Hand-over after the visit to the robot builder.

They need an AC servo motor with a built-in holding brake and absolute encoder, to drive a joint of an industrial arm. They will take 20,000 a year.

**Fixed by their arm**
- Flange 130 mm square, pilot 110 h7 and 6 mm high. Four M8 bolts on a 145 mm circle are fitted from the motor side.
- Shaft end 24 h6, 40 mm long, ending 58 mm from the flange face, with an 8 x 7 x 28 key. It carries the reducer's pinion, and the reducer's oil reaches our front face.
- One cable brings power and brake supply, with a MIL-DTL-5015 shell size 18 plug. A seven-wire cable with a small round plug serves the encoder. Both leave on the same side.

**Ratings**
- 1.3 kW on three-phase 200 V: 8.34 N m continuous at 1,500 rpm, 23.3 N m for 3 s, 3,000 rpm top speed.
- 686 N radial at the middle of the key, together with 340 N axial either way. Bearings must last 20,000 running hours.
- The joint must hold 12 N m with the power off. The 24 V brake supply can sag by 10%.
- Position to 20 bits a turn. The turn count must survive power-off, using a battery in their cable.

**Room and surroundings**
- At most 185 mm behind the flange face, and 120 mm from shaft axis to the capped connectors.
- At most 9 kg.
- Still air at 40 °C, no fan, IP65.

**Service**
Their fitters want to change the brake or the encoder on a bench with hand tools. They have no press or puller.

**Our side**
We are motor builders. Our press dies free one piece a stroke, so don't count on nesting different pieces in one die.

# The design

## What the shaft and the back end must do

8.34 N m at 157 rad/s is 1.31 kW. The radial load acts 44 mm in front of the flange face. The front bearing's centre lies 16 mm behind that face and the rear one's 132 mm. The front bearing therefore carries 686 × 176/116 = 1,041 N and the rear 686 × 60/116 = 355 N. Brake, rear bearing and encoder must share the length behind the motor, and brake and encoder must come off by hand.

## Choices that set the layout

| Question | Chosen | Alternative | Why it loses |
|---|---|---|---|
| Stator core | Toothed star, coils pushed on from outside, yoke ring closed round it | One-piece core wound by needle | A 3 mm needle lane takes 1.5 mm of each coil's 6.4 mm mean depth, about a quarter of the copper |
| Housing | Extruded tube | Die-cast sleeve | 1.5° of draft over 75 mm is 2 mm a side; the M8 washers leave only 0.5 mm outside the tube |
| Brake bore | 41 mm, so the rear bearing passes through | Close round the shaft | More pole face, but the 40 mm bearing would have to be pulled off in service |
| Friction faces | Two | One | 8.1 N m, against 12 needed |
| Encoder | Disc on the shaft, no bearings of its own | Self-contained unit with coupling | Two more greased bearings and a coupling at the hot end |

## Twelve coils, ten poles

The stator is 120 mm outside, 81 mm in the bore and 45 mm long. The rotor is 80 mm over its wrap, so the gap is 0.5 mm. At an estimated 0.68 mWb a tooth, a tooth 10 × 45 mm works at 1.5 T.

Each coil has 62 turns of 0.8 mm wire, and two coils lie in series in each of a phase's two paths. That gives 1.5 × 5 pole pairs × 124 turns × 0.68 mWb × 0.966 × √2 = 0.86 N m/A. Rated torque needs 9.7 A, or 10.7 A with losses. Peak torque needs 27 A. At 3,000 rpm the voltage between phases is 0.864 × 314/√3 = 157 V, which leaves room under 200 V.

Twelve slots and ten poles cog 60 times a turn, every 6°. Two magnet rows set 3° apart cancel the main part of it.

## Getting the heat out without a fan

A phase has about 0.29 Ω, so the copper gives 3 × 10.7² × 0.29 = 100 W cold, and more when hot. It must leave through yoke, housing and flange. Filled epoxy round the coils brings the winding's rise to an estimated 94 K, with the motor on a 400 × 400 × 20 mm iron plate; varnish alone would give 125 K, and class F allows 105 K. The price is a stator that can't be rewound.

The yoke is shrunk into the housing with 0.18 mm. Aluminium outgrows steel by about 0.0014 mm/K on 120 mm, so the grip lasts to about 125 °C at the top of the bore's tolerance. Two radial pins in a notch key the yoke as well.

## One fixed bearing and one that slides

The seal runs on a 28 mm collar that must pass through the front bearing, so that bearing is a 6206 with a 30 mm bore. With an estimated 60 N from the wave washer on top of the 340 N, its equivalent load is about 0.56 × 1,041 + 1.95 × 400 = 1,363 N, and (19.5/1.363)³ gives 2,900 million turns: 32,000 h at 1,500 rpm, but only 16,000 h at 3,000. A shoulder and a screwed retainer hold its outer ring; a shaft collar and a circlip hold its inner ring.

The rear 6203 slides against a wave washer. In bare aluminium its seat would open by about 0.03 mm over 80 K, so it runs in a shrunk-in steel liner.

## A brake the bearing can pass through

Each spring has a rate of about 31 N/mm and is squeezed by 3.05 mm, giving 96 N. Six give 574 N. With friction 0.4 on two faces at a mean radius of 35.3 mm, the brake holds 16.2 N m. When wear has opened the gap from 0.15 to 0.2 mm it holds 15.9 N m.

The coil takes 24²/33 = 17.5 W. Hot and at 21.6 V, it should pull about 980 N across 0.15 mm, 740 N across 0.25 mm and 650 N across 0.3 mm; all three are estimates to be tested.

A non-magnetic shim of 0.1 mm lies between core and armature, clamped under the spacers. With only the coatings there, about 0.03 mm, remanence may hold back some 150 N of the 600 N spring force, and if they wore through, the armature might stick and the arm drop. Across the shim it holds about 150 × (0.03/0.1)² = 14 N.

The shim costs pull and wear. A new brake has 0.25 mm to close, with 740 N against 574 N of springs. At a gap of 0.2 mm it has 0.3 mm to close, with 650 N against 565 N, and that is the limit: once a 0.2 mm feeler enters between shim and armature, the brake is changed.

## Reading the shaft at the hot end

A glass disc on the shaft stub faces the board across 2.7 mm, less the height of the read heads. Two heads on opposite sides cancel eccentricity when averaged. A ring magnet and a battery-fed counter keep the turns.

## Materials and processes at 20,000 a year

| Pieces | Material | Process | What it asks of the shape |
|---|---|---|---|
| Front shield, rear shield, encoder cover | A380 | Die casting, then machining | Draft, 0.6 mm stock on seats, slides for the receptacles |
| Housing | 6063-T6 | Extruded, sawn, bored | One section throughout |
| Shaft | 42CrMo4 | Turned, milled, ground | Seats stepping down from the rotor |
| Tooth, yoke and rotor sheets | M400-50A, 0.5 mm | Stamped, bonded | A strip and die each; 90 of each a motor |
| Bobbins | PPS-GF40 | Injection moulded | Taper along the tooth |
| Slot sheets; potting | Laminate of PET and aramid paper; cast epoxy | Hot formed; vacuum poured | Open U; mandrel in the bore |
| Brake core | S235 | Turned, milled | Grooves and pockets from one face |
| Armature, end plate | S235 | Blanked, ground | Flat, notched at the edge |
| Brake shim | Stainless steel 1.4404, 0.1 mm | Etched | Flat, without burrs |
| Friction disc | Phenolic | Pressed in a mould, faced | Spline moulded in |
| Brake hub; bearing liner | C45 | Turned; hub hobbed, both ground | Open spline ends; through bore |
| Bearing retainer | DC01 | Stamped | Flat ring |
| Spacers, balance rings | 11SMnPb30 | Turned | Plain rings |
| Encoder frame; disc hub | PBT-GF30; 6061-T6 | Moulded; turned | Cup open one way |
| Brake springs; connection and encoder boards | Spring steel; FR4 | Coiled; etched | Closed ends; four layers |

Bearings, magnets, linings, seals, connectors, keys and screws are bought.

## Leads, earth and sealing

Three 2.5 mm² leads run from the power receptacle to a socket in the rear shield. It meets a keyed plug on the stator's connection board as the shield goes on. The receptacle's power contacts carry 23 A continuously and 28 A for 3 s. The earth lead has its own screw and toothed washer. Brake and encoder leads end in keyed plugs.

A fluororubber seal faces the reducer's oil; its lip runs at π × 0.028 × 50 = 4.4 m/s. Whether it keeps that oil out has to be tested. O-rings close both housing joints and the encoder cover, gaskets lie under the receptacles, and bonded washers under the outside brake screws. The yoke's pins are set in sealant.

## Rear end on and off by hand

1. Shrink the wound stator into the housing and pot it.
2. Press the finished rotor into the front shield's bearing; fit circlip and seal.
3. Lower the housing over the rotor and tighten four M5 screws.
4. Put 24 V on the brake, slide on the rear end, and turn the shaft until the spline drops in. Tighten four M5 screws.
5. Fit the encoder, store its zero and close the cover.

For a new brake, the encoder comes off first, then the rear end slides away and leaves its bearing on the shaft. The encoder's zero must be stored again afterwards.

## Check against the brief

| Target | Verdict |
|---|---|
| Flange, pilot, bolts, shaft, key, cables | Met in nominal size: 130 mm square, pilot 110 × 6 mm, four 9 mm holes on 145 mm, shaft 24 × 40 mm ending at 58 mm, key 8 × 7 × 28, shell size 18 and seven pins on one side; the contact layouts must still be agreed with the robot builder |
| 8.34 N m continuous, 40 °C, no fan | To be tested; estimated rise 94 K of 105 K |
| 23.3 N m for 3 s | To be tested; about 28 A with losses, the contacts' limit. Saturation would add to that and must be worked out before release |
| 3,000 rpm on 200 V | Met without load by calculation, 157 V; under load to be tested |
| 20,000 h under 686 N and 340 N | Met for fatigue up to a mean speed of about 2,400 rpm; missed if it always runs at 3,000 rpm, with 16,000 h. The robot builder must give the mean speed; above 2,400 rpm the front bearing needs a higher load rating. Grease life to be tested |
| Hold 12 N m | Met by calculation, 15.9 N m worn, if friction is at least 0.4 |
| Brake opens at 24 V less 10% | To be tested; when worn, an estimated 650 N against 565 N of springs |
| 20 bits, turns kept | Missed at full load in 40 °C, where the encoder's plug may run too hot; resolution and turn count to be tested |
| 185 mm long, 120 mm to the caps | Met, 165 and 106 mm |
| 9 kg | 8.0 kg estimated; to be weighed |
| IP65 | To be tested |
| Hand-tool service | Met for taking apart and refitting, provided the rear bearing keeps its 0.01 mm of play in the shrunk-in liner, whose tolerances have to be worked out; the bench also needs 24 V for the brake and a means to store the encoder's zero |
| One piece a stroke | Met, with separate dies for tooth, yoke and rotor sheets |

Weak spots:
- The encoder's seat may reach about 104 °C, while board plugs of this kind are often good for only 85 °C. Plug and socket must become a keyed seven-way pair rated for 125 °C, which may need more room under the cover; the first heat run decides whether that is enough. The pair has to be chosen, and its height and the fold of its leads worked out; the brief leaves 20 mm of length for a deeper cover.
- The slot sheets are a class F laminate of PET and aramid paper: plain PET is usually good for about 130 °C, while the winding may reach 40 + 94 = 134 °C. Their life must be tested.
- The brake may wear by only 0.05 mm before it must be changed. How many emergency stops that allows must be tested.
- The read heads' ratings and pin assignment must be confirmed with their supplier before the board is released.

## An encoder plug that runs too hot

The model that follows still has the old board plug and socket, and they hold up its release.

design.py (build123d, millimetres) builds the pieces and their assembly, and ends with product, the parts list, where each made piece names the folder of its shop programs. Its other words: bodies: what moves as one, the first standing still; joins: how the copies of a body hold; joints: a tree, each at 0 in the pose drawn; after: joints that move first; stops: copies that meet at the end of a range; springs: their two ends; cables: drawn only; order: each copy with the way it comes from, and how far; show: about six seconds of the product at work; stands: false if it is held, hung or bolted down; mounted: what a wall, door or bench holds; part_of: the larger machine; in_place: wound, tied or threaded where it sits; carries: the load of its use; yearly: how many are made in a year; spec: the ratings, loads, sizes and flows of such a product; drives: what moves each axis; tools: tool points with their payload. Part 1 of 3:

FILE: design.py
"""AC servo motor for a robot joint: 130 mm frame, 1.3 kW, 200 V, with holding brake and absolute encoder.

The motor's own frame has z along the shaft, z = 0 at the flange face, and the receptacles toward -x.
"""

from math import acos, cos, degrees, radians, sin, tan

from build123d import *


# Castings
STOCK = 0.6  # on faces that are machined
DRAFT, CORE_DRAFT = 1.5, 3
LEAD_IN = 0.5
PILOT_PLAY = 0.04  # off the diameter of each spigot
GRIP, BEARING_GRIP, HUB_GRIP, ROTOR_GRIP, LINER_GRIP, SEAL_GRIP = 0.03, 0.01, 0.03, 0.05, 0.07, 0.15  # interference
SHRINK_GRIP = 0.18  # of the stator in its housing, heated to 160 C; at the top of H7 it lasts to 125 C
CLEARANCE = {2.5: 2.9, 3: 3.4, 4: 4.5, 5: 5.5}
PITCH = {2.5: 0.45, 3: 0.5, 4: 0.7, 5: 0.8}

# Front shield. Mounting face of the 130 mm servo frame: bolt circle 145, pilot 110 h7; it is masked and stays bare
FRAME, CORNER_D, CORNER_BLEND, FLANGE_T = 130, 165, 12, 11
BOLT_CIRCLE, BOLT_D = 145, 9
MARK_ANGLE, MARK_D, MARK_DEPTH = 37, 3, 3
PILOT_D, PILOT_H = 110, 6
RECESS_D, RECESS_Z, HUB_D, HUB_Z, RIB_W, RIB_Z = 99, -1, 66, 5, 11, 2
NOTCH_D, NOTCH_Z = 12, -7
SEAL_D, SEAL_W, SEAL_Z = 47, 7, -4
FRONT_BEARING, FRONT_BEARING_Z = (30, 62, 16), -24  # 6206
FRONT_BOSS_Z = FRONT_BEARING_Z + 0.15  # the outer ring stands proud, so that the retainer clamps it
FRONT_BOSS_D, FRONT_ROOM_D, FRONT_ROOM_Z = 69, 116, -4.5
FLANGE_RIM, FLANGE_POCKET_DEPTH = 2, 4
SPOT_D, SPOT_Z = 16.8, -6.7  # seats for ISO 7089 M8 washers
RETAINER_D, RETAINER_BORE, RETAINER_T, RETAINER_CIRCLE = 83, 54, 2, 73

# Housing
HOUSING_FRONT, HOUSING_REAR, TUBE_D = -17, -92, 128
BAR_AT, BAR_W, GROOVE_W, GROOVE_DEPTH, GROOVE_PITCH = 32.5, 12, 2.2, 2.7, 4.7
TIE_AT = (BAR_AT, 58)
TIE_DEPTH = 15.5
DOWEL_AT, DOWEL_D, DOWEL_L, DOWEL_DEPTH = (BAR_AT, -58), 5, 10, 7
SPIGOT_D, SPIGOT_L, SHOULDER_D = 120, 5.5, 118
STATOR_PIN_D, STATOR_PIN_L, STATOR_PIN_R, STATOR_PIN_ANGLE, STATOR_PIN_Z = 5, 6, 57.9, 285, (-38, -69)  # key the yoke, from below
CORD, REBATE_W, REBATE_DEPTH = 1.5, 2, 1.15  # O-rings

# Rear shield
PLATE_D, PLATE_Z, BAR_END_Z, LUG_Z, DRUM_D, DRUM_Z = 130, -96, -99, -103, 111, -127.5
FIN_D, FIN_W, FIN_Z, FIN_STEP, FIN_COUNT = 120, 2.6, -127, 5.5, 9
FIN_SIDES = (90, 0, 270)
BOX_W, BOX_X, BOX_Z, PLINTH_W, PLINTH_X = 35, -78, -110, 40, -60
BOX_BORE, BOX_FLOOR_X, PLINTH_CORES = 30, -54.5, ((-54.5, 15.2), (-54.5, -15.2))
TOWER_D, TOWER_Z = 80, -139
CUP_D, CUP_Z, CUP_FLAT_X, BRAKE_SEAT_D, BRAKE_SEAT_Z = 103.5, -124.5, -47.3, 92, -124
CHANNEL_R, CHANNEL_W, RECESS_W, RECESS_ANGLE = 56.7, 20, 11.6, 28  # for the stator's socket and its ears
SKIRT_BORE, SKIRT_PLAY, SKIRT_GAP = 114, 0.3, 34  # the spigot runs on as a skirt, which guides the shield and stops the stator
REAR_BEARING, REAR_BEARING_Z, WAVE_GAP, STUB_HOLE_D = (17, 40, 12), -138, 2, 30  # 6203
LINER_D, LINER_PLAY, LINER_GROOVE_D, LINER_GROOVE_W = 46, 0.01, 42.4, 2  # its steel seat, with an O-ring against creep
LINER_CLOSURE = 0.03  # by which its bore closes in the shield
SEAT_POCKET_Z = TOWER_Z + 2.5  # floor of the pockets round it, which leaves a wall under the cover's O-ring
EARTH_X, EARTH_Z = -52.5, -114.5
ENCODER_SEAT_D, ENCODER_SEAT_Z = 66, -142.5

# Encoder cover
COVER_D, COVER_Z, COVER_FLANGE_Z = 72, -165, -143
COVER_CIRCLE, COVER_LUG_D, COVER_LUG_Z = 79, 8, -145
PORT_W, PORT_X, PORT_Y, PORT_Z = 23, -40, 15, -150.5
COVER_WALL, PORT_BORE = 2.5, 14

# Receptacles. Power: MIL-DTL-5015 shell size 18. Shells and contacts under the caps
GASKET_T, GASKET_GAP = 0.8, 0.65  # free and squeezed
PHASE_PITCH = 5.7
POWER_CONTACTS = {"U": (0, PHASE_PITCH), "V": (0, 0), "W": (0, -PHASE_PITCH), "earth": (-PHASE_PITCH, 0), "brake +": (5.2, PHASE_PITCH / 2), "brake -": (5.2, -PHASE_PITCH / 2)}
POWER = dict(flange=35, t=3, holes=27, screw=3, shell=28.6, high=17.5, back=25.4, deep=6, pin=3.6, cap=30.5, cap_high=25, shoulder=6)
SIGNAL = dict(flange=22, t=1.8, holes=17, screw=2.5, shell=16, high=9, back=13, deep=3, circle=7, pin=1.2, cap=18, cap_high=11.5, shoulder=3)

# Shaft. End 24 x 40 with a DIN 6885 key 8 x 7
SHAFT_END_Z, SHAFT_D, COLLAR_Z, COLLAR_D = 58, 24, 18, 28
KEY_W, KEY_H, KEYWAY_DEPTH, KEY_L = 8, 7, 4, 28
KEYWAY_W, KEYWAY_L = KEY_W - GRIP, KEY_L + LEAD_IN  # P9: the key sits tight
HUB_KEY_W, HUB_KEY_L, HUB_KEYWAY_DEPTH = 6, 14, 3.5
TAB_W, TAB_R, TAB_GROOVE_R = 7.8, 15.6, 15.3  # the rotor sheets' tab and its groove
END_SINK_D = 7
END_TAP_DEPTH = 12
CLIP_T, CLIP_GROOVE_D = 1.5, 28.6  # DIN 471 for 30
ROTOR_COLLAR_D, ROTOR_SEAT_D, HUB_SEAT_D, REAR_SHOULDER_D, STUB_D, STUB_Z = 39, 35, 25, 23, 15, -145

# Stator, 12 slots
SHEET, SHEETS, STACK_FRONT = 0.5, 90, -31
STACK = SHEET * SHEETS
STACK_REAR, STACK_MID = STACK_FRONT - STACK, STACK_FRONT - STACK / 2
SLOTS, STATOR_D, STATOR_BORE = 12, SPIGOT_D, 81
TOOTH_W, TOOTH_ROOT, YOKE_FLAT, TOOTH_END, TOOTH_PLAY, TOOTH_GRIP = 10, 42.5, 53, 54.5, 0.03, 0.02
YOKE_NOTCH_W, YOKE_NOTCH_R = STATOR_PIN_D + 0.1, STATOR_PIN_R - 0.2
BRIDGE_T, BRIDGE_W = 0.7, 3
TOOTH_ANGLES = [360 / SLOTS * (k + 0.5) for k in range(SLOTS)]
BOBBIN_WALL, BOBBIN_CROWN, BOBBIN_L, BOBBIN_INNER_L = 0.9, 2.5, 66, 62
GATE_VESTIGE = 0.5  # on the end of a bobbin's outer flange
SLOT_SHEET_T, SLOT_SHEET_L, SLOT_SHEET_LIP, SLOT_SHEET_PLAY = 0.3, 60, 3, 0.05
WIRE_D, PIN_D, PIN_GRIP, PIN_L, PIN_DEPTH, PIN_X, PIN_Y, PIN_POST_W, PIN_POST_L = 0.8, 1.2, 0.01, 7.8, 3, 42, 3.5, 3, 4.5
BOARD_T, RING_BOARD_D, RING_BOARD_BORE = 1.6, 110, 80
RING_BOARD_Z = STACK_MID - BOBBIN_L / 2
RING_BOARD_BACK = RING_BOARD_Z - BOARD_T
COIL_HOLE_D, PHASE_HOLE_D = 1.5, 1.9
POTTING_FRONT_Z, POTTING_FRONT_D, POTTING_BORE, POTTING_STEP_Z = -19, FRONT_ROOM_D - 1, RETAINER_D + 1, STACK_FRONT + 1  # clear of the front shield, the retainer and its screws
POTTING_REAR_Z, POTTING_REAR_D = RING_BOARD_Z + 0.3, SKIRT_BORE - 1  # under the board, and clear of the skirt

# The stator's plug stands on its board and meets its socket as the rear shield goes on
PHASE_X, PHASE_PIN_D, SHROUD, SHROUD_WALL, SHROUD_FLOOR, SHROUD_PLAY = -51.3, 1.6, (7.2, 19, 7), 1, 1.5, 0.3
PHASE_PADS = {phase: (PHASE_X, POWER_CONTACTS[phase][1]) for phase in "UVW"}
EAR_Y, EAR_W, EAR_T, EAR_Z, STATOR_SOCKET_Z = 13.5, 6, 2, -97.5, -102

# Rotor, 10 poles in two rows
POLES, ROW_SKEW, ROTOR_D, WRAP_T = 10, 3, 80, 0.3
MAGNET_ANGLES = [row * ROW_SKEW / 2 + 360 / POLES * k for row in (1, -1) for k in range(POLES)]
CORE_D, MAGNET_SEAT, MAGNET_W, MAGNET_PLAY = 76.4, 36, 20, 0.1
LIGHT_HOLE_D, LIGHT_HOLE_CIRCLE = 8, 50
BALANCE_D, BALANCE_T = 62, 3

# Brake
BRAKE_D, BRAKE_FLAT_X, BRAKE_BORE, BRAKE_CORE_T, BRAKE_PILOT_L = 99, -46, 41, 19, 1.5  # the rear bearing passes through its bore
COIL_GROOVE, COIL_GROOVE_DEPTH, LEAD_SLOT_W, LEAD_SLOT_DEPTH = (59, 77), 13.5, 10, 7
COIL_SOCKET, COIL_SOCKET_X, COIL_PLUG, COIL_PLUG_PITCH = (5, 9.8, 5), -39.5, (5, 7.8, 3), 4
SPRING_CIRCLE, SPRING_D, SPRING_WIRE, SPRING_FREE, SPRING_COILS, POCKET_D, POCKET_DEPTH = 88, 7.5, 1.4, 15.7, 5.5, 8, 12.4
MOUNT_CIRCLE, MOUNT_ANGLE = 90, 105
POST_CIRCLE, SPACER_D, SPACER_BORE, SPACER_PLAY = 90, 7, 4.3, 0.25
AIR_GAP, SHIM_T, ARMATURE_T, END_PLATE_T, END_PLATE_BORE = 0.15, 0.1, 4.8, 3.8, 56
DISC_D, DISC_WEB, DISC_COLLAR_D, DISC_COLLAR_H, LINING_BORE, LINING_T, LINING_PILOT_H = 82, 2, 55, 2.5, 58, 0.7, 0.3
MODULE, TEETH, PRESSURE_ANGLE, SPLINE_LEAD_IN, BRAKE_HUB_L = 1.5, 30, 20, 1.3, 16
DISC_T = DISC_WEB + 2 * LINING_T
BRAKE_FACE_Z = BRAKE_SEAT_Z + BRAKE_CORE_T
ARMATURE_Z = BRAKE_FACE_Z + SHIM_T + AIR_GAP
SPRING_L = POCKET_DEPTH + SHIM_T + AIR_GAP
DISC_Z = ARMATURE_Z + ARMATURE_T
END_PLATE_Z = DISC_Z + DISC_T
BRAKE_HUB_Z = DISC_Z + 0.8

# Encoder
ENCODER_D, ENCODER_H, ENCODER_CIRCLE, ENCODER_ANGLE, ENCODER_WALL, ENCODER_BORE = 62, 9.7, 54, 105, 1.5, 20
FLAT_AT, FLAT_ANGLE = 25, 150  # lets the leads pass outside frame and board
PEG_D, PEG_R, PEG_ANGLES, PEG_HOLE_D = 2, 28, (45, 255), 2.1
TRACK_R, HEAD_ANGLES, COUNTER_ANGLE = 16.7, (45, 225), 315
CODE_DISC_D, CODE_DISC_T, CODE_DISC_Z = 40, 1, -148.5
DISC_HUB_D, DISC_HUB_FLANGE_D, DISC_HUB_BOSS_D, DISC_HUB_Z, DISC_HUB_L = 19, 22, 10, -140.5, 10
COUNT_MAGNET_D, COUNT_MAGNET_T = 16, 1
INDEX_R, INDEX_D, INDEX_L, INDEX_DEPTH = 5, 1.5, 4, 2.5  # the pin that keeps the hub from turning under its screw
SOCKET_AT, SOCKET_SIZE, PLUG_PITCH = (10, PORT_Y), (4.1, 12, 4.25), 1.25
ENCODER_BOARD_Z = ENCODER_SEAT_Z - ENCODER_H

STANDING = (Align.CENTER, Align.CENTER, Align.MIN)
HANGING = (Align.CENTER, Align.CENTER, Align.MAX)


def polar(r, angle):
    return r * cos(radians(angle)), r * sin(radians(angle))


def turned_by(point, angle):
    x, y = point
    return x * cos(radians(angle)) - y * sin(radians(angle)), x * sin(radians(angle)) + y * cos(radians(angle))


def circle_of(d, count, start=0):
    return [polar(d / 2, start + 360 / count * k) for k in range(count)]


def square_of(side):
    return [(x * side / 2, y * side / 2) for x, y in ((1, 1), (-1, 1), (-1, -1), (1, -1))]


def lean(depth, draft=DRAFT):
    return abs(depth) * tan(radians(draft))


def outline(points, plane=Plane.XY):
    """A closed outline; a third number rounds that corner."""
    with BuildSketch(plane) as sketch:
        with BuildLine():
            Polyline(*[p[:2] for p in points], close=True)
        make_face()
        for x, y, r in (p for p in points if len(p) == 3):
            fillet(sketch.vertices().sort_by_distance((x, y, 0))[0], r)
    return sketch.sketch


def section(points):
    """A half section (r, z), to be revolved about z."""
    return outline(points, Plane.XZ)


def ring_section(bore, d, z0, z1, edge=0):
    a, b = bore / 2, d / 2
    if not edge:
        return section([(a, z0), (b, z0), (b, z1), (a, z1)])
    return section([(a + edge, z0), (b - edge, z0), (b, z0 + edge), (b, z1 - edge), (b - edge, z1), (a + edge, z1), (a, z1 - edge), (a, z0 + edge)])


def drill_tip(d):
    return d / 2 / tan(radians(59))


def drilled_depth(m, depth):
    """Full-diameter depth of the core hole under a thread of that depth."""
    return depth + 3 * PITCH[m]


def blind_hole(d, depth, m=0):
    """A drilled hole from z = 0 down; with m, tapped to that depth."""
    bottom = drilled_depth(m, depth) if m else depth
    mouth = [(m / 2, 0), (m / 2, -depth), (d / 2, -depth)] if m else [(d / 2, 0)]
    with BuildPart() as hole:
        revolve(section([(0, 0), *mouth, (d / 2, -bottom), (0, -bottom - drill_tip(d))]), Axis.Z)
    return hole.part


def tapped_hole(m, depth):
    return blind_hole(m - PITCH[m], depth, m)


def facing_front(z):
    return Plane.XY.offset(z)


def facing_rear(z):
    """Looks toward the encoder; its y runs against the motor's."""
    return Plane((0, 0, z), x_dir=(1, 0, 0), z_dir=(0, 0, -1))


def from_rear(points):
    return [(x, -y) for x, y in points]


def facing_side(x, y, z):
    """Looks the way the receptacles do; its x runs along the shaft."""
    return Plane((x, y, z), x_dir=(0, 0, 1), z_dir=(-1, 0, 0))


TIES = [turned_by(TIE_AT, 90 * k) for k in range(4)]
BARS = [(side * BAR_AT, 90 * k) for k in range(4) for side in (1, -1)]
RETAINER_SCREWS = circle_of(RETAINER_CIRCLE, 3, 60)
COVER_SCREWS = circle_of(COVER_CIRCLE, 3)
BRAKE_SCREWS = circle_of(MOUNT_CIRCLE, 3, MOUNT_ANGLE)
ENCODER_SCREWS = circle_of(ENCODER_CIRCLE, 3, ENCODER_ANGLE)
SOCKET_SCREWS = [(PHASE_X, EAR_Y), (PHASE_X, -EAR_Y)]
SPRINGS = circle_of(SPRING_CIRCLE, 6, 30)
POSTS = circle_of(POST_CIRCLE, 3)
PEGS = [polar(PEG_R, angle) for angle in PEG_ANGLES]
PINS = [(PIN_X, -PIN_Y), (PIN_X, PIN_Y)]
COIL_ENDS = [[turned_by(pin, angle) for pin in PINS] for angle in TOOTH_ANGLES]
STATOR_PIN_SEATS = [Plane((*polar(STATOR_PIN_R, STATOR_PIN_ANGLE), z), x_dir=(0, 0, 1), z_dir=(*polar(1, STATOR_PIN_ANGLE), 0)) for z in STATOR_PIN_Z]
SIGNAL_CONTACTS = [*circle_of(SIGNAL["circle"], 6), (0, 0)]
POWER_SEAT, SIGNAL_SEAT = facing_side(BOX_X, 0, BOX_Z), facing_side(PORT_X, PORT_Y, PORT_Z)


def body_outline(z=0, d=TUBE_D):
    """The tube with its eight bars, which the housing and both shields share."""
    with BuildSketch(facing_front(z)) as sketch:
        Circle(d / 2)
        for at, angle in BARS:
            with Locations(turned_by((at, TUBE_D / 2 - 10), angle)):
                RectangleRounded(BAR_W, 20, 1, rotation=angle)
        fillet([v for v in sketch.vertices() if abs(Vector(v).length - d / 2) < 0.01 and min(abs(v.X), abs(v.Y)) > 1], 1.2)
    return sketch.sketch


def rib(r0, r1, width, floor, top):
    """A rib along x, drafted, rounded and blended into its floor."""
    root, sunk = width / 2 + lean(top - floor, 4), floor + (1 if top < floor else -1)
    flank = [(root + 2, sunk), (root + 2, floor), (root, floor, 1.2), (width / 2, top, 1.2)]
    with BuildPart() as solid:
        extrude(outline([*flank, *[(-y, *rest) for y, *rest in flank[::-1]]], Plane.YZ.offset(r0)), r1 - r0, dir=(1, 0, 0))
    return solid.part


def flange_pockets():
    """Behind one corner of the flange: between its rim, the body and the seat of the tie screw."""
    with BuildPart() as pockets:
        with BuildSketch(facing_front(-FLANGE_T)) as sketch:
            with Locations((FRAME / 2 - FLANGE_RIM, FRAME / 2 - FLANGE_RIM)):
                Rectangle(45, 45, align=Align.MAX)
            Circle(CORNER_D / 2 - FLANGE_RIM, mode=Mode.INTERSECT)
            Circle(TUBE_D / 2 + 0.2, mode=Mode.SUBTRACT)
            with Locations((TUBE_D / 2, BAR_AT)):
                Rectangle(40, BAR_W + 0.4, mode=Mode.SUBTRACT)
            with Locations((BAR_AT, TUBE_D / 2)):
                Rectangle(NOTCH_D + 2 * FLANGE_RIM, 40, mode=Mode.SUBTRACT)
            fillet(sketch.vertices(), 0.7)
        extrude(amount=FLANGE_POCKET_DEPTH, taper=CORE_DRAFT)
    return pockets.part


def front_shield_casting():
    bearing_r, boss_r, room_r = FRONT_BEARING[1] / 2, FRONT_BOSS_D / 2, FRONT_ROOM_D / 2
    shoulder_z, boss_z = FRONT_BEARING_Z + FRONT_BEARING[2], FRONT_BEARING_Z - STOCK
    spigot_z, pilot_z = HOUSING_FRONT - SPIGOT_L - STOCK, PILOT_H + STOCK
    with BuildPart() as casting:
        with BuildSketch(facing_front(-FLANGE_T)) as flange:
            Rectangle(FRAME, FRAME)
            Circle(CORNER_D / 2, mode=Mode.INTERSECT)
            fillet(flange.vertices(), CORNER_BLEND)
        extrude(amount=FLANGE_T + STOCK, taper=DRAFT)
        extrude(body_outline(-FLANGE_T), HOUSING_FRONT + FLANGE_T - STOCK, taper=DRAFT)
        pilot_r, spigot_r = PILOT_D / 2 + STOCK, SPIGOT_D / 2 + STOCK
        revolve(section([(0, pilot_z), (pilot_r - 0.1, pilot_z), (pilot_r + 0.1, 0), (spigot_r + 0.1, -FLANGE_T), (spigot_r - 0.1, spigot_z), (room_r - 1, spigot_z), (room_r - 1, -FLANGE_T), (0, -FLANGE_T)]), Axis.Z)
        # recess inside the pilot, with its hub and three ribs
        revolve(section([(0, pilot_z), (RECESS_D / 2, pilot_z), (RECESS_D / 2 - 0.7, RECESS_Z, 1.5), (HUB_D / 2 + 0.5, RECESS_Z, 1.5), (HUB_D / 2, HUB_Z, 0.8), (0, HUB_Z)]), Axis.Z, mode=Mode.SUBTRACT)
        for k in range(3):
            add(rib(HUB_D / 2 - 3, RECESS_D / 2 + 2, RIB_W, RECESS_Z, RIB_Z), rotation=(0, 0, 120 * k))
        # room for the coil ends, bearing boss, ribs and lugs for the retainer
        revolve(section([(0, boss_z), (room_r + 0.4, boss_z), (room_r - 0.4, FRONT_ROOM_Z, 1.5), (0, FRONT_ROOM_Z)]), Axis.Z, mode=Mode.SUBTRACT)
        revolve(section([(0, FRONT_ROOM_Z + 1), (boss_r + 3, FRONT_ROOM_Z + 1), (boss_r + 3, FRONT_ROOM_Z), (boss_r + 0.7, FRONT_ROOM_Z, 1), (boss_r - 0.3, boss_z), (0, boss_z)]), Axis.Z)
        with PolarLocations(0, 6, 30):
            add(rib(boss_r - 1, room_r + 1, 3, FRONT_ROOM_Z, FRONT_ROOM_Z - 9))
        with BuildSketch(facing_front(FRONT_ROOM_Z)):
            with Locations(*RETAINER_SCREWS):
                Circle(4.5)
        extrude(amount=boss_z - FRONT_ROOM_Z, taper=DRAFT)
        seal_r = SEAL_D / 2 - STOCK
        revolve(section([(0, HUB_Z), (seal_r + 0.3, HUB_Z), (seal_r - 0.2, SEAL_Z + STOCK), (21.5, SEAL_Z + STOCK), (21.3, shoulder_z + 2), (25.5, shoulder_z + 2), (25.8, RECESS_Z, 0.8), (27.9, RECESS_Z, 0.8),
                         (28.3, shoulder_z - STOCK), (bearing_r - STOCK - 0.4, shoulder_z - STOCK), (bearing_r - STOCK + 0.3, boss_z), (0, boss_z)]), Axis.Z, mode=Mode.SUBTRACT)
        # the three ribs, the flange and the plain bars are cored out from behind
        with BuildSketch(facing_front(FRONT_ROOM_Z)):
            with PolarLocations(boss_r + 8.5, 3):
                SlotOverall(13, RIB_W - 5)
        extrude(amount=RIB_Z - FRONT_ROOM_Z - 3.5, taper=5, mode=Mode.SUBTRACT)
        with PolarLocations(0, 4):
            add(flange_pockets(), mode=Mode.SUBTRACT)
        with Locations(facing_front(HOUSING_FRONT - STOCK)), Locations(*[turned_by(DOWEL_AT, 90 * k) for k in range(4)]):
            Cone(2.3, 1.6, 14.5, align=STANDING, mode=Mode.SUBTRACT)
        # notches for the tie screws, and cored holes
        with BuildSketch(facing_front(STOCK)):
            for k in range(4):
                with Locations(turned_by((TIE_AT[0], TIE_AT[1] + 6), 90 * k)):
                    SlotCenterToCenter(12, NOTCH_D + 0.6, rotation=90 * k + 90)
        extrude(amount=NOTCH_Z - STOCK, taper=CORE_DRAFT, mode=Mode.SUBTRACT)
        with Locations(facing_front(-FLANGE_T)), PolarLocations(BOLT_CIRCLE / 2, 4, 45):
            Cone(BOLT_D / 2 - 0.9, BOLT_D / 2 - 0.25, FLANGE_T + STOCK, align=STANDING, mode=Mode.SUBTRACT)
        with Locations(facing_front(HOUSING_FRONT - STOCK)), Locations(*TIES):
            Cone(2.5, 1.9, NOTCH_Z - HOUSING_FRONT + STOCK, align=STANDING, mode=Mode.SUBTRACT)
    return casting.part


# Turned contours (r, z) of the front shield
PILOT_CONTOUR = [(RECESS_D / 2 - 1, PILOT_H), (PILOT_D / 2 - LEAD_IN, PILOT_H), (PILOT_D / 2, PILOT_H - LEAD_IN), (PILOT_D / 2, 0), (CORNER_D / 2 + 1, 0)]
SEAL_CONTOUR = [(SEAL_D / 2 + LEAD_IN, HUB_Z), (SEAL_D / 2, HUB_Z - 1), (SEAL_D / 2, SEAL_Z), (20.5, SEAL_Z)]
SPIGOT_R, FRONT_SPIGOT_Z = (SPIGOT_D - PILOT_PLAY) / 2, HOUSING_FRONT - SPIGOT_L
FRONT_SPIGOT_CONTOUR = [(FRONT_ROOM_D / 2 - 1, FRONT_SPIGOT_Z), (SPIGOT_R - LEAD_IN, FRONT_SPIGOT_Z), (SPIGOT_R, FRONT_SPIGOT_Z + LEAD_IN), (SPIGOT_R, HOUSING_FRONT), (76, HOUSING_FRONT)]
FRONT_BORE_CONTOUR = [(42, FRONT_BOSS_Z), (FRONT_BEARING[1] / 2 + LEAD_IN, FRONT_BOSS_Z), (FRONT_BEARING[1] / 2, FRONT_BOSS_Z + LEAD_IN),
                      (FRONT_BEARING[1] / 2, FRONT_BEARING_Z + FRONT_BEARING[2]), (26.5, FRONT_BEARING_Z + FRONT_BEARING[2])]
RETAINER_TAP, DOWEL_HOLE_D, DOWEL_HOLE_DEPTH = 9.5, DOWEL_D + 0.1, DOWEL_L - DOWEL_DEPTH + 0.5


def beyond(contour, z):
    """All that lies between a turned contour and the plane z."""
    return section([*contour, (contour[-1][0], z), (contour[0][0], z)])


def make_front_shield():
    with BuildPart() as shield:
        add(front_shield_casting())
        for contour in (PILOT_CONTOUR, SEAL_CONTOUR):
            revolve(beyond(contour, 10), Axis.Z, mode=Mode.SUBTRACT)
        for contour in (FRONT_SPIGOT_CONTOUR, FRONT_BORE_CONTOUR):
            revolve(beyond(contour, -30), Axis.Z, mode=Mode.SUBTRACT)
        with PolarLocations(BOLT_CIRCLE / 2, 4, 45):
            Hole(BOLT_D / 2)
        with Locations(facing_front(-FLANGE_T)), PolarLocations(BOLT_CIRCLE / 2, 4, 45):
            Cylinder(SPOT_D / 2, SPOT_Z + FLANGE_T, align=STANDING, mode=Mode.SUBTRACT)
        with PolarLocations(BOLT_CIRCLE / 2, 4, MARK_ANGLE):
            add(blind_hole(MARK_D, MARK_DEPTH), mode=Mode.SUBTRACT)
        with Locations(*TIES):
            Hole(CLEARANCE[5] / 2)
        with Locations(facing_rear(FRONT_BOSS_Z)), Locations(*from_rear(RETAINER_SCREWS)):
            add(tapped_hole(4, RETAINER_TAP), mode=Mode.SUBTRACT)
        with Locations(facing_rear(HOUSING_FRONT)), Locations(*from_rear([DOWEL_AT])):
            add(blind_hole(DOWEL_HOLE_D, DOWEL_HOLE_DEPTH), mode=Mode.SUBTRACT)
    return shield.part


def housing_profile(z=0):
    """The extruded section: each bar is grooved into three ribs."""
    with BuildSketch(facing_front(z)) as sketch:
        add(body_outline())
        for at, angle in BARS:
            with Locations(*[turned_by((at + side * GROOVE_PITCH / 2, TUBE_D / 2), angle) for side in (1, -1)]):
                SlotOverall(2 * GROOVE_DEPTH, GROOVE_W, rotation=angle + 90, mode=Mode.SUBTRACT)
        Circle(SHOULDER_D / 2 - STOCK, mode=Mode.SUBTRACT)
    return sketch.sketch


def rebate(d, z, way):
    """The mouth of a bore d at z, with room for an O-ring; way points into the bore."""
    return [(d / 2 + REBATE_W, z), (d / 2 + REBATE_W, z + way * REBATE_DEPTH), (d / 2 + 0.3, z + way * REBATE_DEPTH), (d / 2, z + way * (REBATE_DEPTH + 0.5))]


STATOR_SEAT_CONTOUR = [*rebate(SPIGOT_D, HOUSING_REAR, 1), (STATOR_D / 2, STACK_FRONT), (SHOULDER_D / 2, STACK_FRONT)]
SHIELD_SEAT_CONTOUR = [*rebate(SPIGOT_D, HOUSING_FRONT, -1), (SPIGOT_D / 2, FRONT_SPIGOT_Z - 1), (SHOULDER_D / 2, FRONT_SPIGOT_Z - 1)]


def make_housing():
    with BuildPart() as housing:
        extrude(housing_profile(HOUSING_REAR), HOUSING_FRONT - HOUSING_REAR)
        revolve(section([(0, HOUSING_REAR), *STATOR_SEAT_CONTOUR, *SHIELD_SEAT_CONTOUR[::-1], (0, HOUSING_FRONT)]), Axis.Z, mode=Mode.SUBTRACT)
        for face, seen in ((facing_front(HOUSING_FRONT), list), (facing_rear(HOUSING_REAR), from_rear)):
            with Locations(face), Locations(*seen(TIES)):
                add(tapped_hole(5, TIE_DEPTH), mode=Mode.SUBTRACT)
            with Locations(face), Locations(*seen([DOWEL_AT])):
                add(blind_hole(DOWEL_D, DOWEL_DEPTH + 1), mode=Mode.SUBTRACT)
        with Locations(*STATOR_PIN_SEATS):
            Cylinder(STATOR_PIN_D / 2, 2 * STATOR_PIN_L, align=STANDING, mode=Mode.SUBTRACT)
    return housing.part


REAR_PARTING_Z, SKIRT_Z = BOX_Z + BOX_W / 2, STACK_REAR - 0.5


def side_core(seat, d, length, proud):
    """The tapered slide that opens a receptacle's seat."""
    with BuildPart() as core:
        with BuildSketch(seat.offset(proud)):
            Circle(d / 2 + lean(proud, 2.5))
        extrude(amount=-length - proud, taper=2.5)
    return core.part


def power_core(proud=2):
    return side_core(POWER_SEAT, BOX_BORE, BOX_FLOOR_X - BOX_X, proud)


def signal_core(proud=2):
    return side_core(SIGNAL_SEAT, PORT_BORE, 18, proud)


def rear_shield_casting():
    parting, joint_z = facing_front(REAR_PARTING_Z), HOUSING_REAR + STOCK
    spigot_r, spigot_z, skirt_r = SPIGOT_D / 2 + STOCK, SKIRT_Z + STOCK, SKIRT_BORE / 2
    seat_r, bearing_r, floor_z = ENCODER_SEAT_D / 2 + STOCK, LINER_D / 2 - STOCK, REAR_BEARING_Z - WAVE_GAP + STOCK
    with BuildPart() as casting:
        extrude(body_outline(REAR_PARTING_Z, PLATE_D), PLATE_Z - REAR_PARTING_Z, taper=DRAFT)
        extrude(body_outline(REAR_PARTING_Z, PLATE_D), joint_z - REAR_PARTING_Z)
        revolve(section([(0, joint_z), (skirt_r, joint_z), (skirt_r + 0.6, spigot_z), (spigot_r - 0.3, spigot_z), (spigot_r + 0.1, REAR_PARTING_Z), (spigot_r, PLATE_Z), (DRUM_D / 2, PLATE_Z, 1.5),
                         (DRUM_D / 2 - lean(DRUM_Z - PLATE_Z), DRUM_Z, 2), (TOWER_D / 2 + lean(TOWER_Z - DRUM_Z), DRUM_Z, 1), (TOWER_D / 2, TOWER_Z - STOCK),
                         (seat_r + 0.1, TOWER_Z - STOCK), (seat_r - 0.1, ENCODER_SEAT_Z - STOCK), (0, ENCODER_SEAT_Z - STOCK)]), Axis.Z)
        # a gap in the skirt lets drill and driver reach the earth screw
        with BuildSketch(facing_front(HOUSING_REAR + SPIGOT_L)):
            with Locations((-SPIGOT_D / 2, 0)):
                Rectangle(20, SKIRT_GAP)
        extrude(amount=STACK, taper=-CORE_DRAFT, mode=Mode.SUBTRACT)
        # ribbed lugs for the tie screws, ends of the plain bars, and lugs for the cover screws
        lug_w = BAR_W - 0.4
        for at, width, length, z in ((TIE_AT, lug_w, lug_w, LUG_Z), ((BAR_AT, 48), 4, 14, LUG_Z), ((-BAR_AT, 51), lug_w, 25.6, BAR_END_Z)):
            with BuildSketch(facing_front(PLATE_Z)):
                for k in range(4):
                    with Locations(turned_by(at, 90 * k)):
                        RectangleRounded(width, length, 1.5, rotation=90 * k)
            extrude(amount=z - PLATE_Z, taper=DRAFT)
        with BuildSketch(facing_front(DRUM_Z)):
            with Locations(*COVER_SCREWS):
                Circle(COVER_LUG_D / 2 + lean(TOWER_Z - DRUM_Z))
        extrude(amount=TOWER_Z - STOCK - DRUM_Z, taper=DRAFT)
        # fins
        with BuildSketch(facing_front(PLATE_Z)):
            for side in FIN_SIDES:
                with PolarLocations(FIN_D / 2 - 4, FIN_COUNT, side - FIN_STEP * (FIN_COUNT // 2), FIN_STEP * FIN_COUNT):
                    RectangleRounded(9, FIN_W, 1)
        extrude(amount=FIN_Z - PLATE_Z, taper=0.9)
        # connector box on its plinth
        for width, x, z in ((BOX_W + 0.6, BOX_X - STOCK - 0.3, BOX_Z - BOX_W / 2), (PLINTH_W + 1, PLINTH_X - 0.5, FIN_Z)):
            with BuildSketch(parting):
                with Locations((x + 18, 0)):
                    RectangleRounded(36, width, 2)
            extrude(amount=z - REAR_PARTING_Z, taper=1)
        # cup for the brake, with a flat that clocks it, a seat for the stator's socket, a channel for the leads and a boss for the earth screw
        revolve(section([(0, joint_z), (skirt_r, joint_z), (skirt_r - 0.1, HOUSING_REAR - 1), (CUP_D / 2, HOUSING_REAR - 1), (CUP_D / 2 - lean(CUP_Z - joint_z, 2), CUP_Z, 1),
                         (BRAKE_SEAT_D / 2, CUP_Z), (BRAKE_SEAT_D / 2 - 0.2, BRAKE_SEAT_Z + STOCK), (bearing_r + 0.35, BRAKE_SEAT_Z + STOCK), (bearing_r - 0.4, floor_z),
                         (STUB_HOLE_D / 2 - STOCK + 0.2, floor_z), (STUB_HOLE_D / 2 - STOCK - 0.1, ENCODER_SEAT_Z - STOCK), (0, ENCODER_SEAT_Z - STOCK)]), Axis.Z, mode=Mode.SUBTRACT)
        with BuildSketch(facing_front(joint_z)):
            with BuildLine(mode=Mode.PRIVATE):
                arc = CenterArc((0, 0), CHANNEL_R + 0.1 - RECESS_W / 2, 180 - RECESS_ANGLE / 2, RECESS_ANGLE)
            SlotArc(arc, RECESS_W)
        extrude(amount=EAR_Z - joint_z, taper=2, mode=Mode.SUBTRACT)
        with BuildPart():
            extrude(section([(CUP_FLAT_X, EAR_Z), (CUP_FLAT_X + lean(CUP_Z - EAR_Z), CUP_Z), (-CUP_D, CUP_Z), (-CUP_D, EAR_Z)]), CUP_D, both=True)
            with Locations((0, 0, CUP_Z)):
                Cylinder(CUP_D / 2 + 1, EAR_Z - CUP_Z, align=STANDING, mode=Mode.INTERSECT)
        with BuildSketch(facing_front(EAR_Z)) as channel:
            Circle(CHANNEL_R - 0.2)
            with Locations((BRAKE_FLAT_X + 3, 0)):
                Rectangle(20, CHANNEL_W, align=(Align.MAX, Align.CENTER), mode=Mode.INTERSECT)
            fillet(channel.vertices().group_by(Axis.X)[0], 2)
        extrude(amount=CUP_Z - EAR_Z, taper=1.8, mode=Mode.SUBTRACT)
        add(power_core(), mode=Mode.SUBTRACT)
        with BuildSketch(facing_front(CUP_Z - 2)):
            with Locations((EARTH_X, 0)):
                Circle(4.9)
        extrude(amount=EARTH_Z - CUP_Z + 2, taper=CORE_DRAFT)
        # the plinth is cored out from behind, on both sides of the channel
        with BuildSketch(facing_front(DRUM_Z)):
            with Locations(*PLINTH_CORES):
                SlotOverall(8.5, 4.8)
        extrude(amount=8, taper=CORE_DRAFT, mode=Mode.SUBTRACT)
        # pockets round the bearing seat
        with BuildSketch(facing_front(BRAKE_SEAT_Z + STOCK)):
            for k in range(3):
                with BuildLine(mode=Mode.PRIVATE):
                    arc = CenterArc((0, 0), 31.3, ENCODER_ANGLE + 120 * k + 13, 94)
                SlotArc(arc, 9.6)
        extrude(amount=SEAT_POCKET_Z - BRAKE_SEAT_Z - STOCK, taper=CORE_DRAFT, mode=Mode.SUBTRACT)
        with Locations(facing_front(LUG_Z)), Locations(*TIES):
            Cone(1.9, 2.5, joint_z - LUG_Z, align=STANDING, mode=Mode.SUBTRACT)
    return casting.part


# Turned contours (r, z) of the rear shield
REAR_SPIGOT_Z, SKIRT_R = HOUSING_REAR + SPIGOT_L, (SPIGOT_D - SKIRT_PLAY) / 2
REAR_SPIGOT_CONTOUR = [(SKIRT_BORE / 2 - LEAD_IN, SKIRT_Z), (SKIRT_R - LEAD_IN, SKIRT_Z), (SKIRT_R, SKIRT_Z - LEAD_IN), (SKIRT_R, REAR_SPIGOT_Z + LEAD_IN), (SPIGOT_R, REAR_SPIGOT_Z), (SPIGOT_R, HOUSING_REAR), (76, HOUSING_REAR)]
LINER_Z, LINER_L = REAR_BEARING_Z - WAVE_GAP, REAR_BEARING[2] + WAVE_GAP
REAR_BORE_CONTOUR = [(BRAKE_SEAT_D / 2, BRAKE_SEAT_Z), (LINER_D / 2 + LEAD_IN, BRAKE_SEAT_Z), (LINER_D / 2, BRAKE_SEAT_Z - LEAD_IN), (LINER_D / 2, LINER_Z), (14, LINER_Z)]
ENCODER_SEAT_R = (ENCODER_SEAT_D - PILOT_PLAY) / 2
ENCODER_SEAT_CONTOUR = [(14, ENCODER_SEAT_Z), (ENCODER_SEAT_R - LEAD_IN, ENCODER_SEAT_Z), (ENCODER_SEAT_R, ENCODER_SEAT_Z + LEAD_IN), (ENCODER_SEAT_R, TOWER_Z), (45, TOWER_Z)]
STUB_HOLE_CONTOUR = [(STUB_HOLE_D / 2 + 0.3, ENCODER_SEAT_Z), (STUB_HOLE_D / 2, ENCODER_SEAT_Z + 0.3), (STUB_HOLE_D / 2, LINER_Z)]
SOCKET_TAP, EARTH_TAP, COVER_TAP, ENCODER_TAP, BOX_TAP, PORT_TAP = 7, 8, 7.5, 6, 7.5, 4.5  # depths of threads


def make_rear_shield():
    with BuildPart() as shield:
        add(rear_shield_casting())
        for contour in (REAR_SPIGOT_CONTOUR, REAR_BORE_CONTOUR):
            revolve(beyond(contour, -70), Axis.Z, mode=Mode.SUBTRACT)
        revolve(beyond(ENCODER_SEAT_CONTOUR, -150), Axis.Z, mode=Mode.SUBTRACT)
        revolve(section([(0, ENCODER_SEAT_Z), *STUB_HOLE_CONTOUR, (0, STUB_HOLE_CONTOUR[-1][1])]), Axis.Z, mode=Mode.SUBTRACT)
        with Locations(POWER_SEAT):
            Box(50, 50, 5, align=STANDING, mode=Mode.SUBTRACT)
            with Locations(*square_of(POWER["holes"])):
                add(tapped_hole(POWER["screw"], BOX_TAP), mode=Mode.SUBTRACT)
        with Locations(*TIES):
            Hole(CLEARANCE[5] / 2)
        with Locations((*DOWEL_AT, HOUSING_REAR)):
            add(blind_hole(DOWEL_HOLE_D, DOWEL_HOLE_DEPTH), mode=Mode.SUBTRACT)
        with Locations(facing_front(BRAKE_SEAT_Z)), Locations(*BRAKE_SCREWS):
            Hole(CLEARANCE[4] / 2, BRAKE_SEAT_Z - DRUM_Z + 1)
        with Locations(facing_front(EAR_Z)), Locations(*SOCKET_SCREWS):
            add(tapped_hole(3, SOCKET_TAP), mode=Mode.SUBTRACT)
        with Locations((EARTH_X, 0, EARTH_Z)):
            add(tapped_hole(4, EARTH_TAP), mode=Mode.SUBTRACT)
        with Locations(facing_rear(TOWER_Z)), Locations(*from_rear(COVER_SCREWS)):
            add(tapped_hole(3, COVER_TAP), mode=Mode.SUBTRACT)
        with Locations(facing_rear(ENCODER_SEAT_Z)), Locations(*from_rear(ENCODER_SCREWS)):
            add(tapped_hole(3, ENCODER_TAP), mode=Mode.SUBTRACT)
    return shield.part


LINER_BORE, LINER_GROOVE_Z = REAR_BEARING[1] + LINER_PLAY + LINER_CLOSURE, WAVE_GAP + REAR_BEARING[2] / 2


def make_bearing_liner():
    """Its bore is ground over size, so that the bearing still floats once the liner is shrunk into the rear shield."""
    with BuildPart() as liner:
        revolve(ring_section(LINER_BORE, LINER_D + LINER_GRIP, 0, LINER_L, LEAD_IN), Axis.Z)
        with Locations((0, 0, LINER_GROOVE_Z)):
            Cylinder(LINER_GROOVE_D / 2, LINER_GROOVE_W, mode=Mode.SUBTRACT)
    return liner.part


COVER_PARTING_Z = TOWER_Z + STOCK


def encoder_cover_casting():
    z0, r, inner_r = COVER_PARTING_Z, COVER_D / 2, ENCODER_SEAT_D / 2 - 0.35
    with BuildPart() as casting:
        revolve(section([(0, z0), (TOWER_D / 2, z0), (TOWER_D / 2 - 0.2, COVER_FLANGE_Z, 1), (r + 0.3, COVER_FLANGE_Z, 1), (r - 0.3, COVER_Z, 2.5), (0, COVER_Z)]), Axis.Z)
        with BuildSketch(facing_front(z0)):
            with Locations(*COVER_SCREWS):
                Circle(COVER_LUG_D / 2)
        extrude(amount=COVER_LUG_Z - z0, taper=2)
        with BuildSketch(facing_front(z0)):
            with Locations((PORT_X - STOCK - 0.2 + 12, PORT_Y)):
                RectangleRounded(24, PORT_W + 0.6, 1.5)
        extrude(amount=PORT_Z - PORT_W / 2 - z0, taper=DRAFT)
        revolve(section([(0, z0), (inner_r, z0), (inner_r - lean(COVER_Z + COVER_WALL - z0, 2), COVER_Z + COVER_WALL, 1.5), (0, COVER_Z + COVER_WALL)]), Axis.Z, mode=Mode.SUBTRACT)
        add(signal_core(), mode=Mode.SUBTRACT)
    return casting.part


COVER_CONTOUR = [(50, TOWER_Z), *rebate(ENCODER_SEAT_D, TOWER_Z, -1), (ENCODER_SEAT_D / 2, ENCODER_SEAT_Z - 0.5), (31.5, ENCODER_SEAT_Z - 0.5)]


def make_encoder_cover():
    with BuildPart() as cover:
        add(encoder_cover_casting())
        revolve(beyond(COVER_CONTOUR, -130), Axis.Z, mode=Mode.SUBTRACT)
        with Locations(SIGNAL_SEAT):
            Box(40, 40, 5, align=STANDING, mode=Mode.SUBTRACT)
            with Locations(*square_of(SIGNAL["holes"])):
                add(tapped_hole(SIGNAL["screw"], PORT_TAP), mode=Mode.SUBTRACT)
        with Locations(facing_rear(COVER_LUG_Z)), Locations(*from_rear(COVER_SCREWS)):
            Hole(CLEARANCE[3] / 2)
    return cover.part


SHAFT_SEATS = (SHAFT_D, COLLAR_D, FRONT_BEARING[0] + BEARING_GRIP, ROTOR_SEAT_D + ROTOR_GRIP, HUB_SEAT_D + HUB_GRIP, REAR_BEARING[0] + BEARING_GRIP, STUB_D - 0.02)


def shaft_contour(grind=0):
    """(r, z) from the output end to the encoder stub; grind is left on the radius of each seat."""
    def step(d, z, edge, way=-1):
        return [(d / 2 - edge, z), (d / 2, z + way * edge)][::-way]

    end, collar, front, rotor, hub, rear, stub = (d + 2 * grind for d in SHAFT_SEATS)
    collar_z, hub_z, rear_z = STACK_FRONT + BALANCE_T, BRAKE_HUB_Z + BRAKE_HUB_L, REAR_BEARING_Z + REAR_BEARING[2]
    return [*step(end, SHAFT_END_Z, 1), (end / 2, COLLAR_Z), *step(collar, COLLAR_Z, 1), (collar / 2, SEAL_Z - 0.3), *step(front, SEAL_Z - 0.3, LEAD_IN), (front / 2, FRONT_BEARING_Z),
            *step(ROTOR_COLLAR_D, FRONT_BEARING_Z, LEAD_IN), *step(ROTOR_COLLAR_D, collar_z, LEAD_IN, 1), (rotor / 2, collar_z), *step(rotor, STACK_REAR - BALANCE_T - 1, 1, 1),
            (15, STACK_REAR - BALANCE_T - 1), *step(30, hub_z, LEAD_IN, 1), (hub / 2, hub_z), (hub / 2, BRAKE_HUB_Z - 1), (REAR_SHOULDER_D / 2, BRAKE_HUB_Z - 3), *step(REAR_SHOULDER_D, rear_z, 0.3, 1),
            (rear / 2, rear_z), *step(rear, REAR_BEARING_Z - 1, LEAD_IN, 1), (stub / 2, REAR_BEARING_Z - 1), *step(stub, STUB_Z, LEAD_IN, 1)]


CLIP_Z, HUB_KEY_Z, STUB_TAP = FRONT_BEARING_Z + FRONT_BEARING[2], BRAKE_HUB_Z + BRAKE_HUB_L / 2, 7
# width, radius of the floor, and the centres of both ends
KEYWAYS = {
    "output": (KEYWAY_W, SHAFT_D / 2 - KEYWAY_DEPTH, SHAFT_END_Z - KEYWAY_L + KEYWAY_W / 2, SHAFT_END_Z + 4),
    "rotor": (KEYWAY_W, TAB_GROOVE_R, STACK_REAR - BALANCE_T - 2, STACK_FRONT),
    "brake hub": (HUB_KEY_W - GRIP, HUB_SEAT_D / 2 - HUB_KEYWAY_DEPTH, HUB_KEY_Z - (HUB_KEY_L - HUB_KEY_W) / 2 - 0.1, HUB_KEY_Z + (HUB_KEY_L - HUB_KEY_W) / 2 + 0.1),
}


def make_shaft():
    with BuildPart() as shaft:
        revolve(section([(0, SHAFT_END_Z), *shaft_contour(), (0, STUB_Z)]), Axis.Z)
        revolve(ring_section(CLIP_GROOVE_D, 32, CLIP_Z, CLIP_Z + CLIP_T + 0.1), Axis.Z, mode=Mode.SUBTRACT)
        for width, floor, z0, z1 in KEYWAYS.values():
            with BuildSketch(facing_side(-floor, 0, (z0 + z1) / 2)):
                SlotCenterToCenter(z1 - z0, width)
            extrude(amount=KEY_H, mode=Mode.SUBTRACT)
        with Locations(facing_front(SHAFT_END_Z)):
            add(tapped_hole(5, END_TAP_DEPTH), mode=Mode.SUBTRACT)
            Cone(0, END_SINK_D / 2, END_SINK_D / 2, align=HANGING, mode=Mode.SUBTRACT)
        with Locations(facing_rear(STUB_Z)):
            add(tapped_hole(3, STUB_TAP), mode=Mode.SUBTRACT)
            with Locations((INDEX_R, 0)):
                add(blind_hole(INDEX_D, INDEX_DEPTH), mode=Mode.SUBTRACT)
    return shaft.part


def make_bearing_retainer():
    with BuildPart() as retainer:
        with BuildSketch():
            Circle(RETAINER_D / 2)
            Circle(RETAINER_BORE / 2, mode=Mode.SUBTRACT)
            with Locations(*RETAINER_SCREWS):
                Circle(CLEARANCE[4] / 2, mode=Mode.SUBTRACT)
        extrude(amount=RETAINER_T)
    return retainer.part


# Stator: a toothed star takes the wound bobbins, and the yoke closes round it


def make_tooth_lamination():
    with BuildPart() as lamination:
        with BuildSketch():
            RegularPolygon(TOOTH_ROOT, SLOTS, major_radius=False)
            with PolarLocations(0, SLOTS, TOOTH_ANGLES[0]):
                Rectangle(TOOTH_END, TOOTH_W, align=(Align.MIN, Align.CENTER))
            with PolarLocations(STATOR_BORE / 2 + BRIDGE_T, SLOTS):
                Rectangle(5, BRIDGE_W, align=(Align.MIN, Align.CENTER), mode=Mode.SUBTRACT)
            Circle(STATOR_BORE / 2, mode=Mode.SUBTRACT)
        extrude(amount=SHEET)
    return lamination.part


def make_yoke_lamination():
    with BuildPart() as lamination:
        with BuildSketch():
            Circle((STATOR_D + SHRINK_GRIP) / 2)
            RegularPolygon(YOKE_FLAT, SLOTS, major_radius=False, mode=Mode.SUBTRACT)
            with PolarLocations(0, SLOTS, TOOTH_ANGLES[0]):
                Rectangle(TOOTH_END - TOOTH_GRIP, TOOTH_W + 2 * TOOTH_PLAY, align=(Align.MIN, Align.CENTER), mode=Mode.SUBTRACT)
            with PolarLocations(YOKE_NOTCH_R, 1, STATOR_PIN_ANGLE):
                Rectangle(5, YOKE_NOTCH_W, align=(Align.MIN, Align.CENTER), mode=Mode.SUBTRACT)
        extrude(amount=SHEET)
    return lamination.part


BOBBIN_PLAY, BOBBIN_ROOF = 0.1, 0.15

BOBBIN_X = (TOOTH_ROOT + BOBBIN_PLAY, YOKE_FLAT - BOBBIN_PLAY)
BARREL = (TOOTH_W + 2 * BOBBIN_WALL + 3 * BOBBIN_PLAY, STACK + 2 * BOBBIN_CROWN, 3)


HALF_SLOT = radians(180 / SLOTS)
LIP_X = (BOBBIN_X[0] + BOBBIN_WALL + SLOT_SHEET_PLAY, BOBBIN_X[1] - BOBBIN_WALL - SLOT_SHEET_PLAY)


def half_slot(x, margin=SLOT_SHEET_T + SLOT_SHEET_PLAY):
    """How far from the middle of its tooth a coil may reach at x."""
    return x * tan(HALF_SLOT) - margin / cos(HALF_SLOT)


LIP_Y = half_slot(LIP_X[0], SLOT_SHEET_PLAY) - SLOT_SHEET_LIP


def make_bobbin():
    x0, x1 = BOBBIN_X
    with BuildPart() as bobbin:
        with BuildSketch(Plane.YZ.offset(x0)):
            RectangleRounded(*BARREL)
        extrude(amount=x1 - x0)
        for x, way, length in ((x0, 1, BOBBIN_INNER_L), (x1, -1, BOBBIN_L)):
            y, inner = half_slot(min(x, x + way * BOBBIN_WALL)), x + way * BOBBIN_WALL
            extrude(outline([(x, -y), (x, y), (inner, y), (inner + way * BOBBIN_ROOF, 0), (inner, -y)]), length / 2, both=True)
        with BuildSketch(Plane.YZ.offset(x0)):
            Rectangle(TOOTH_W + 4 * BOBBIN_PLAY, STACK + 6 * BOBBIN_PLAY)
        extrude(amount=x1 - x0, taper=0.6, mode=Mode.SUBTRACT)
        # posts for the two terminal pins
        with Locations(facing_front(-BOBBIN_INNER_L / 2)), Locations(*PINS):
            Box(PIN_POST_W - 0.2, PIN_POST_W, PIN_POST_L, align=STANDING)
            Cylinder((PIN_D - PIN_GRIP) / 2, PIN_DEPTH, align=STANDING, mode=Mode.SUBTRACT)
    return bobbin.part


def make_coil():
    x0, x1 = BOBBIN_X[0] + BOBBIN_WALL + BOBBIN_ROOF, BOBBIN_X[1] - BOBBIN_WALL - BOBBIN_ROOF
    with BuildPart() as coil:
        for x in (x0, x1):
            build = half_slot(x) - BARREL[0] / 2
            with BuildSketch(Plane.YZ.offset(x)):
                RectangleRounded(BARREL[0] + 2 * build, BARREL[1] + 2 * build, BARREL[2] + build)
        loft(ruled=True)
        with BuildSketch(Plane.YZ.offset(x0)):
            RectangleRounded(*BARREL)
        extrude(amount=x1 - x0, mode=Mode.SUBTRACT)
        # room for the lips of the slot sheets
        for x, hand in ((x, hand) for x in LIP_X for hand in (1, -1)):
            with Locations((x, hand * (LIP_Y + SLOT_SHEET_LIP), 0)):
                Box(3 * SLOT_SHEET_T, 2 * SLOT_SHEET_LIP, BOBBIN_L, mode=Mode.SUBTRACT)
        for turn in (0, 180):
            add(make_slot_sheet(), rotation=(turn, 0, 0), mode=Mode.SUBTRACT)
        # each end is wrapped twice round its pin
        with Locations(facing_front(-(BOBBIN_L + BOBBIN_INNER_L) / 4)), Locations(*PINS):
            Cylinder(WIRE_D / 2, x1 - PIN_X - 0.5, rotation=(0, 90, 0), align=STANDING)
            Cylinder(PIN_D / 2 + WIRE_D, 2 * WIRE_D)
            Cylinder(PIN_D / 2, 2 * WIRE_D, mode=Mode.SUBTRACT)
    return coil.part


def slot_sheet_side(inset=0):
    """Round one side of a coil: up one lip, along the middle of the slot, and down the other."""
    ends, corners = [], []
    for x, way in zip(LIP_X, (1, -1)):
        top = x + way * (inset + lean(half_slot(x) - LIP_Y))
        ends.append((x + way * inset, LIP_Y))
        corners.append((top, half_slot(top, SLOT_SHEET_PLAY + inset), 2 * SLOT_SHEET_T - inset))
    return [ends[0], *corners, ends[1]]


def make_slot_sheet():
    """Its lips are tucked in under the bobbin's flanges, so that the way from wire to iron is 3.5 mm or more."""
    with BuildPart() as sheet:
        extrude(outline([*slot_sheet_side(), *slot_sheet_side(SLOT_SHEET_T)[::-1]]), SLOT_SHEET_L / 2, both=True)
    return sheet.part


def wound_bobbin():
    """The room that a bobbin takes with its coil, slot sheets and pins."""
    (x0, x1), flange = BOBBIN_X, BOBBIN_WALL + BOBBIN_ROOF
    build = half_slot(x0) - BARREL[0] / 2 + SLOT_SHEET_PLAY
    with BuildPart() as room:
        with BuildSketch(Plane.YZ.offset(x0)):
            RectangleRounded(BARREL[0] + 2 * build, BARREL[1] + 2 * build, BARREL[2] + build)
        extrude(amount=x1 - x0)
        draft(room.faces().filter_by(Axis.X, reverse=True), Plane.YZ.offset(x0), -degrees(HALF_SLOT))
        for x, width, length in ((x0, 2 * half_slot(x0), BOBBIN_INNER_L), (x1 - flange, 2 * half_slot(x1), BOBBIN_L + 2 * GATE_VESTIGE)):
            with Locations((x + flange / 2, 0)):
                Box(flange, width, length)
        sheet = [(x0, LIP_Y), *slot_sheet_side(SLOT_SHEET_T), (x1, LIP_Y), *[(x, half_slot(x, 0)) for x in (x1, x0)]]
        for plane in (facing_front(0), facing_rear(0)):
            extrude(outline(sheet, plane), SLOT_SHEET_L / 2, both=True)
        with Locations(facing_front(-BOBBIN_INNER_L / 2)), Locations(*PINS):
            Box(PIN_POST_W + 1, PIN_POST_W, 2 * PIN_POST_L)
            Box(x1 - PIN_X, WIRE_D, PIN_POST_L, align=(Align.MIN, Align.CENTER, Align.MAX))
    return room.part


def make_stator_potting():
    """Leads the coils' heat to the iron and the housing. It also fills the coils and the fine gaps round them, where it isn't drawn"""
    bore, core, front_r, rear_r, ledge_z = STATOR_BORE / 2, POTTING_BORE / 2, POTTING_FRONT_D / 2, POTTING_REAR_D / 2, SHIELD_SEAT_CONTOUR[-1][1]
    with BuildPart() as potting:
        revolve(section([(bore, STACK_FRONT), (bore, POTTING_STEP_Z), (core, POTTING_STEP_Z), (core + lean(POTTING_FRONT_Z - POTTING_STEP_Z), POTTING_FRONT_Z),
                         (front_r - lean(POTTING_FRONT_Z - ledge_z), POTTING_FRONT_Z), (front_r, ledge_z), (SHOULDER_D / 2, ledge_z), (SHOULDER_D / 2, STACK_FRONT)]), Axis.Z)
        revolve(section([(bore, STACK_REAR), (rear_r, STACK_REAR), (rear_r - lean(STACK_REAR - POTTING_REAR_Z), POTTING_REAR_Z), (bore, POTTING_REAR_Z)]), Axis.Z)
        with BuildSketch(facing_front(STACK_REAR)):
            with PolarLocations(bore + BRIDGE_T, SLOTS):
                Rectangle(5, BRIDGE_W, align=(Align.MIN, Align.CENTER))
            RegularPolygon(TOOTH_ROOT, SLOTS, major_radius=False, mode=Mode.INTERSECT)
        extrude(amount=STACK)
        with Locations(facing_front(STACK_MID)), PolarLocations(0, SLOTS, TOOTH_ANGLES[0]):
            add(wound_bobbin(), mode=Mode.SUBTRACT)
    return potting.part


def make_connection_board():
    with BuildPart() as board:
        with BuildSketch():
            Circle(RING_BOARD_D / 2)
            Circle(RING_BOARD_BORE / 2, mode=Mode.SUBTRACT)
            with Locations(*[end for ends in COIL_ENDS for end in ends]):
                Circle(COIL_HOLE_D / 2, mode=Mode.SUBTRACT)
            with Locations(*PHASE_PADS.values()):
                Circle(PHASE_HOLE_D / 2, mode=Mode.SUBTRACT)
        extrude(amount=BOARD_T)
    return board.part


# Rotor


def make_rotor_lamination():
    """The seats lie half the skew off the tab; the second row's sheets are turned over."""
    with BuildPart() as lamination:
        with BuildSketch():
            Circle(CORE_D / 2)
            with PolarLocations(MAGNET_SEAT, POLES, ROW_SKEW / 2):
                Rectangle(5, MAGNET_W + MAGNET_PLAY, align=(Align.MIN, Align.CENTER), mode=Mode.SUBTRACT)
            with PolarLocations(LIGHT_HOLE_CIRCLE / 2, POLES // 2):
                Circle(LIGHT_HOLE_D / 2, mode=Mode.SUBTRACT)
            Circle(ROTOR_SEAT_D / 2, mode=Mode.SUBTRACT)
            with Locations((-TAB_R, 0)):
                Rectangle(3, TAB_W, align=(Align.MAX, Align.CENTER))
        extrude(amount=SHEET)
    return lamination.part


def make_balance_ring():
    return make_ring(ROTOR_SEAT_D, BALANCE_D, BALANCE_T, LEAD_IN)
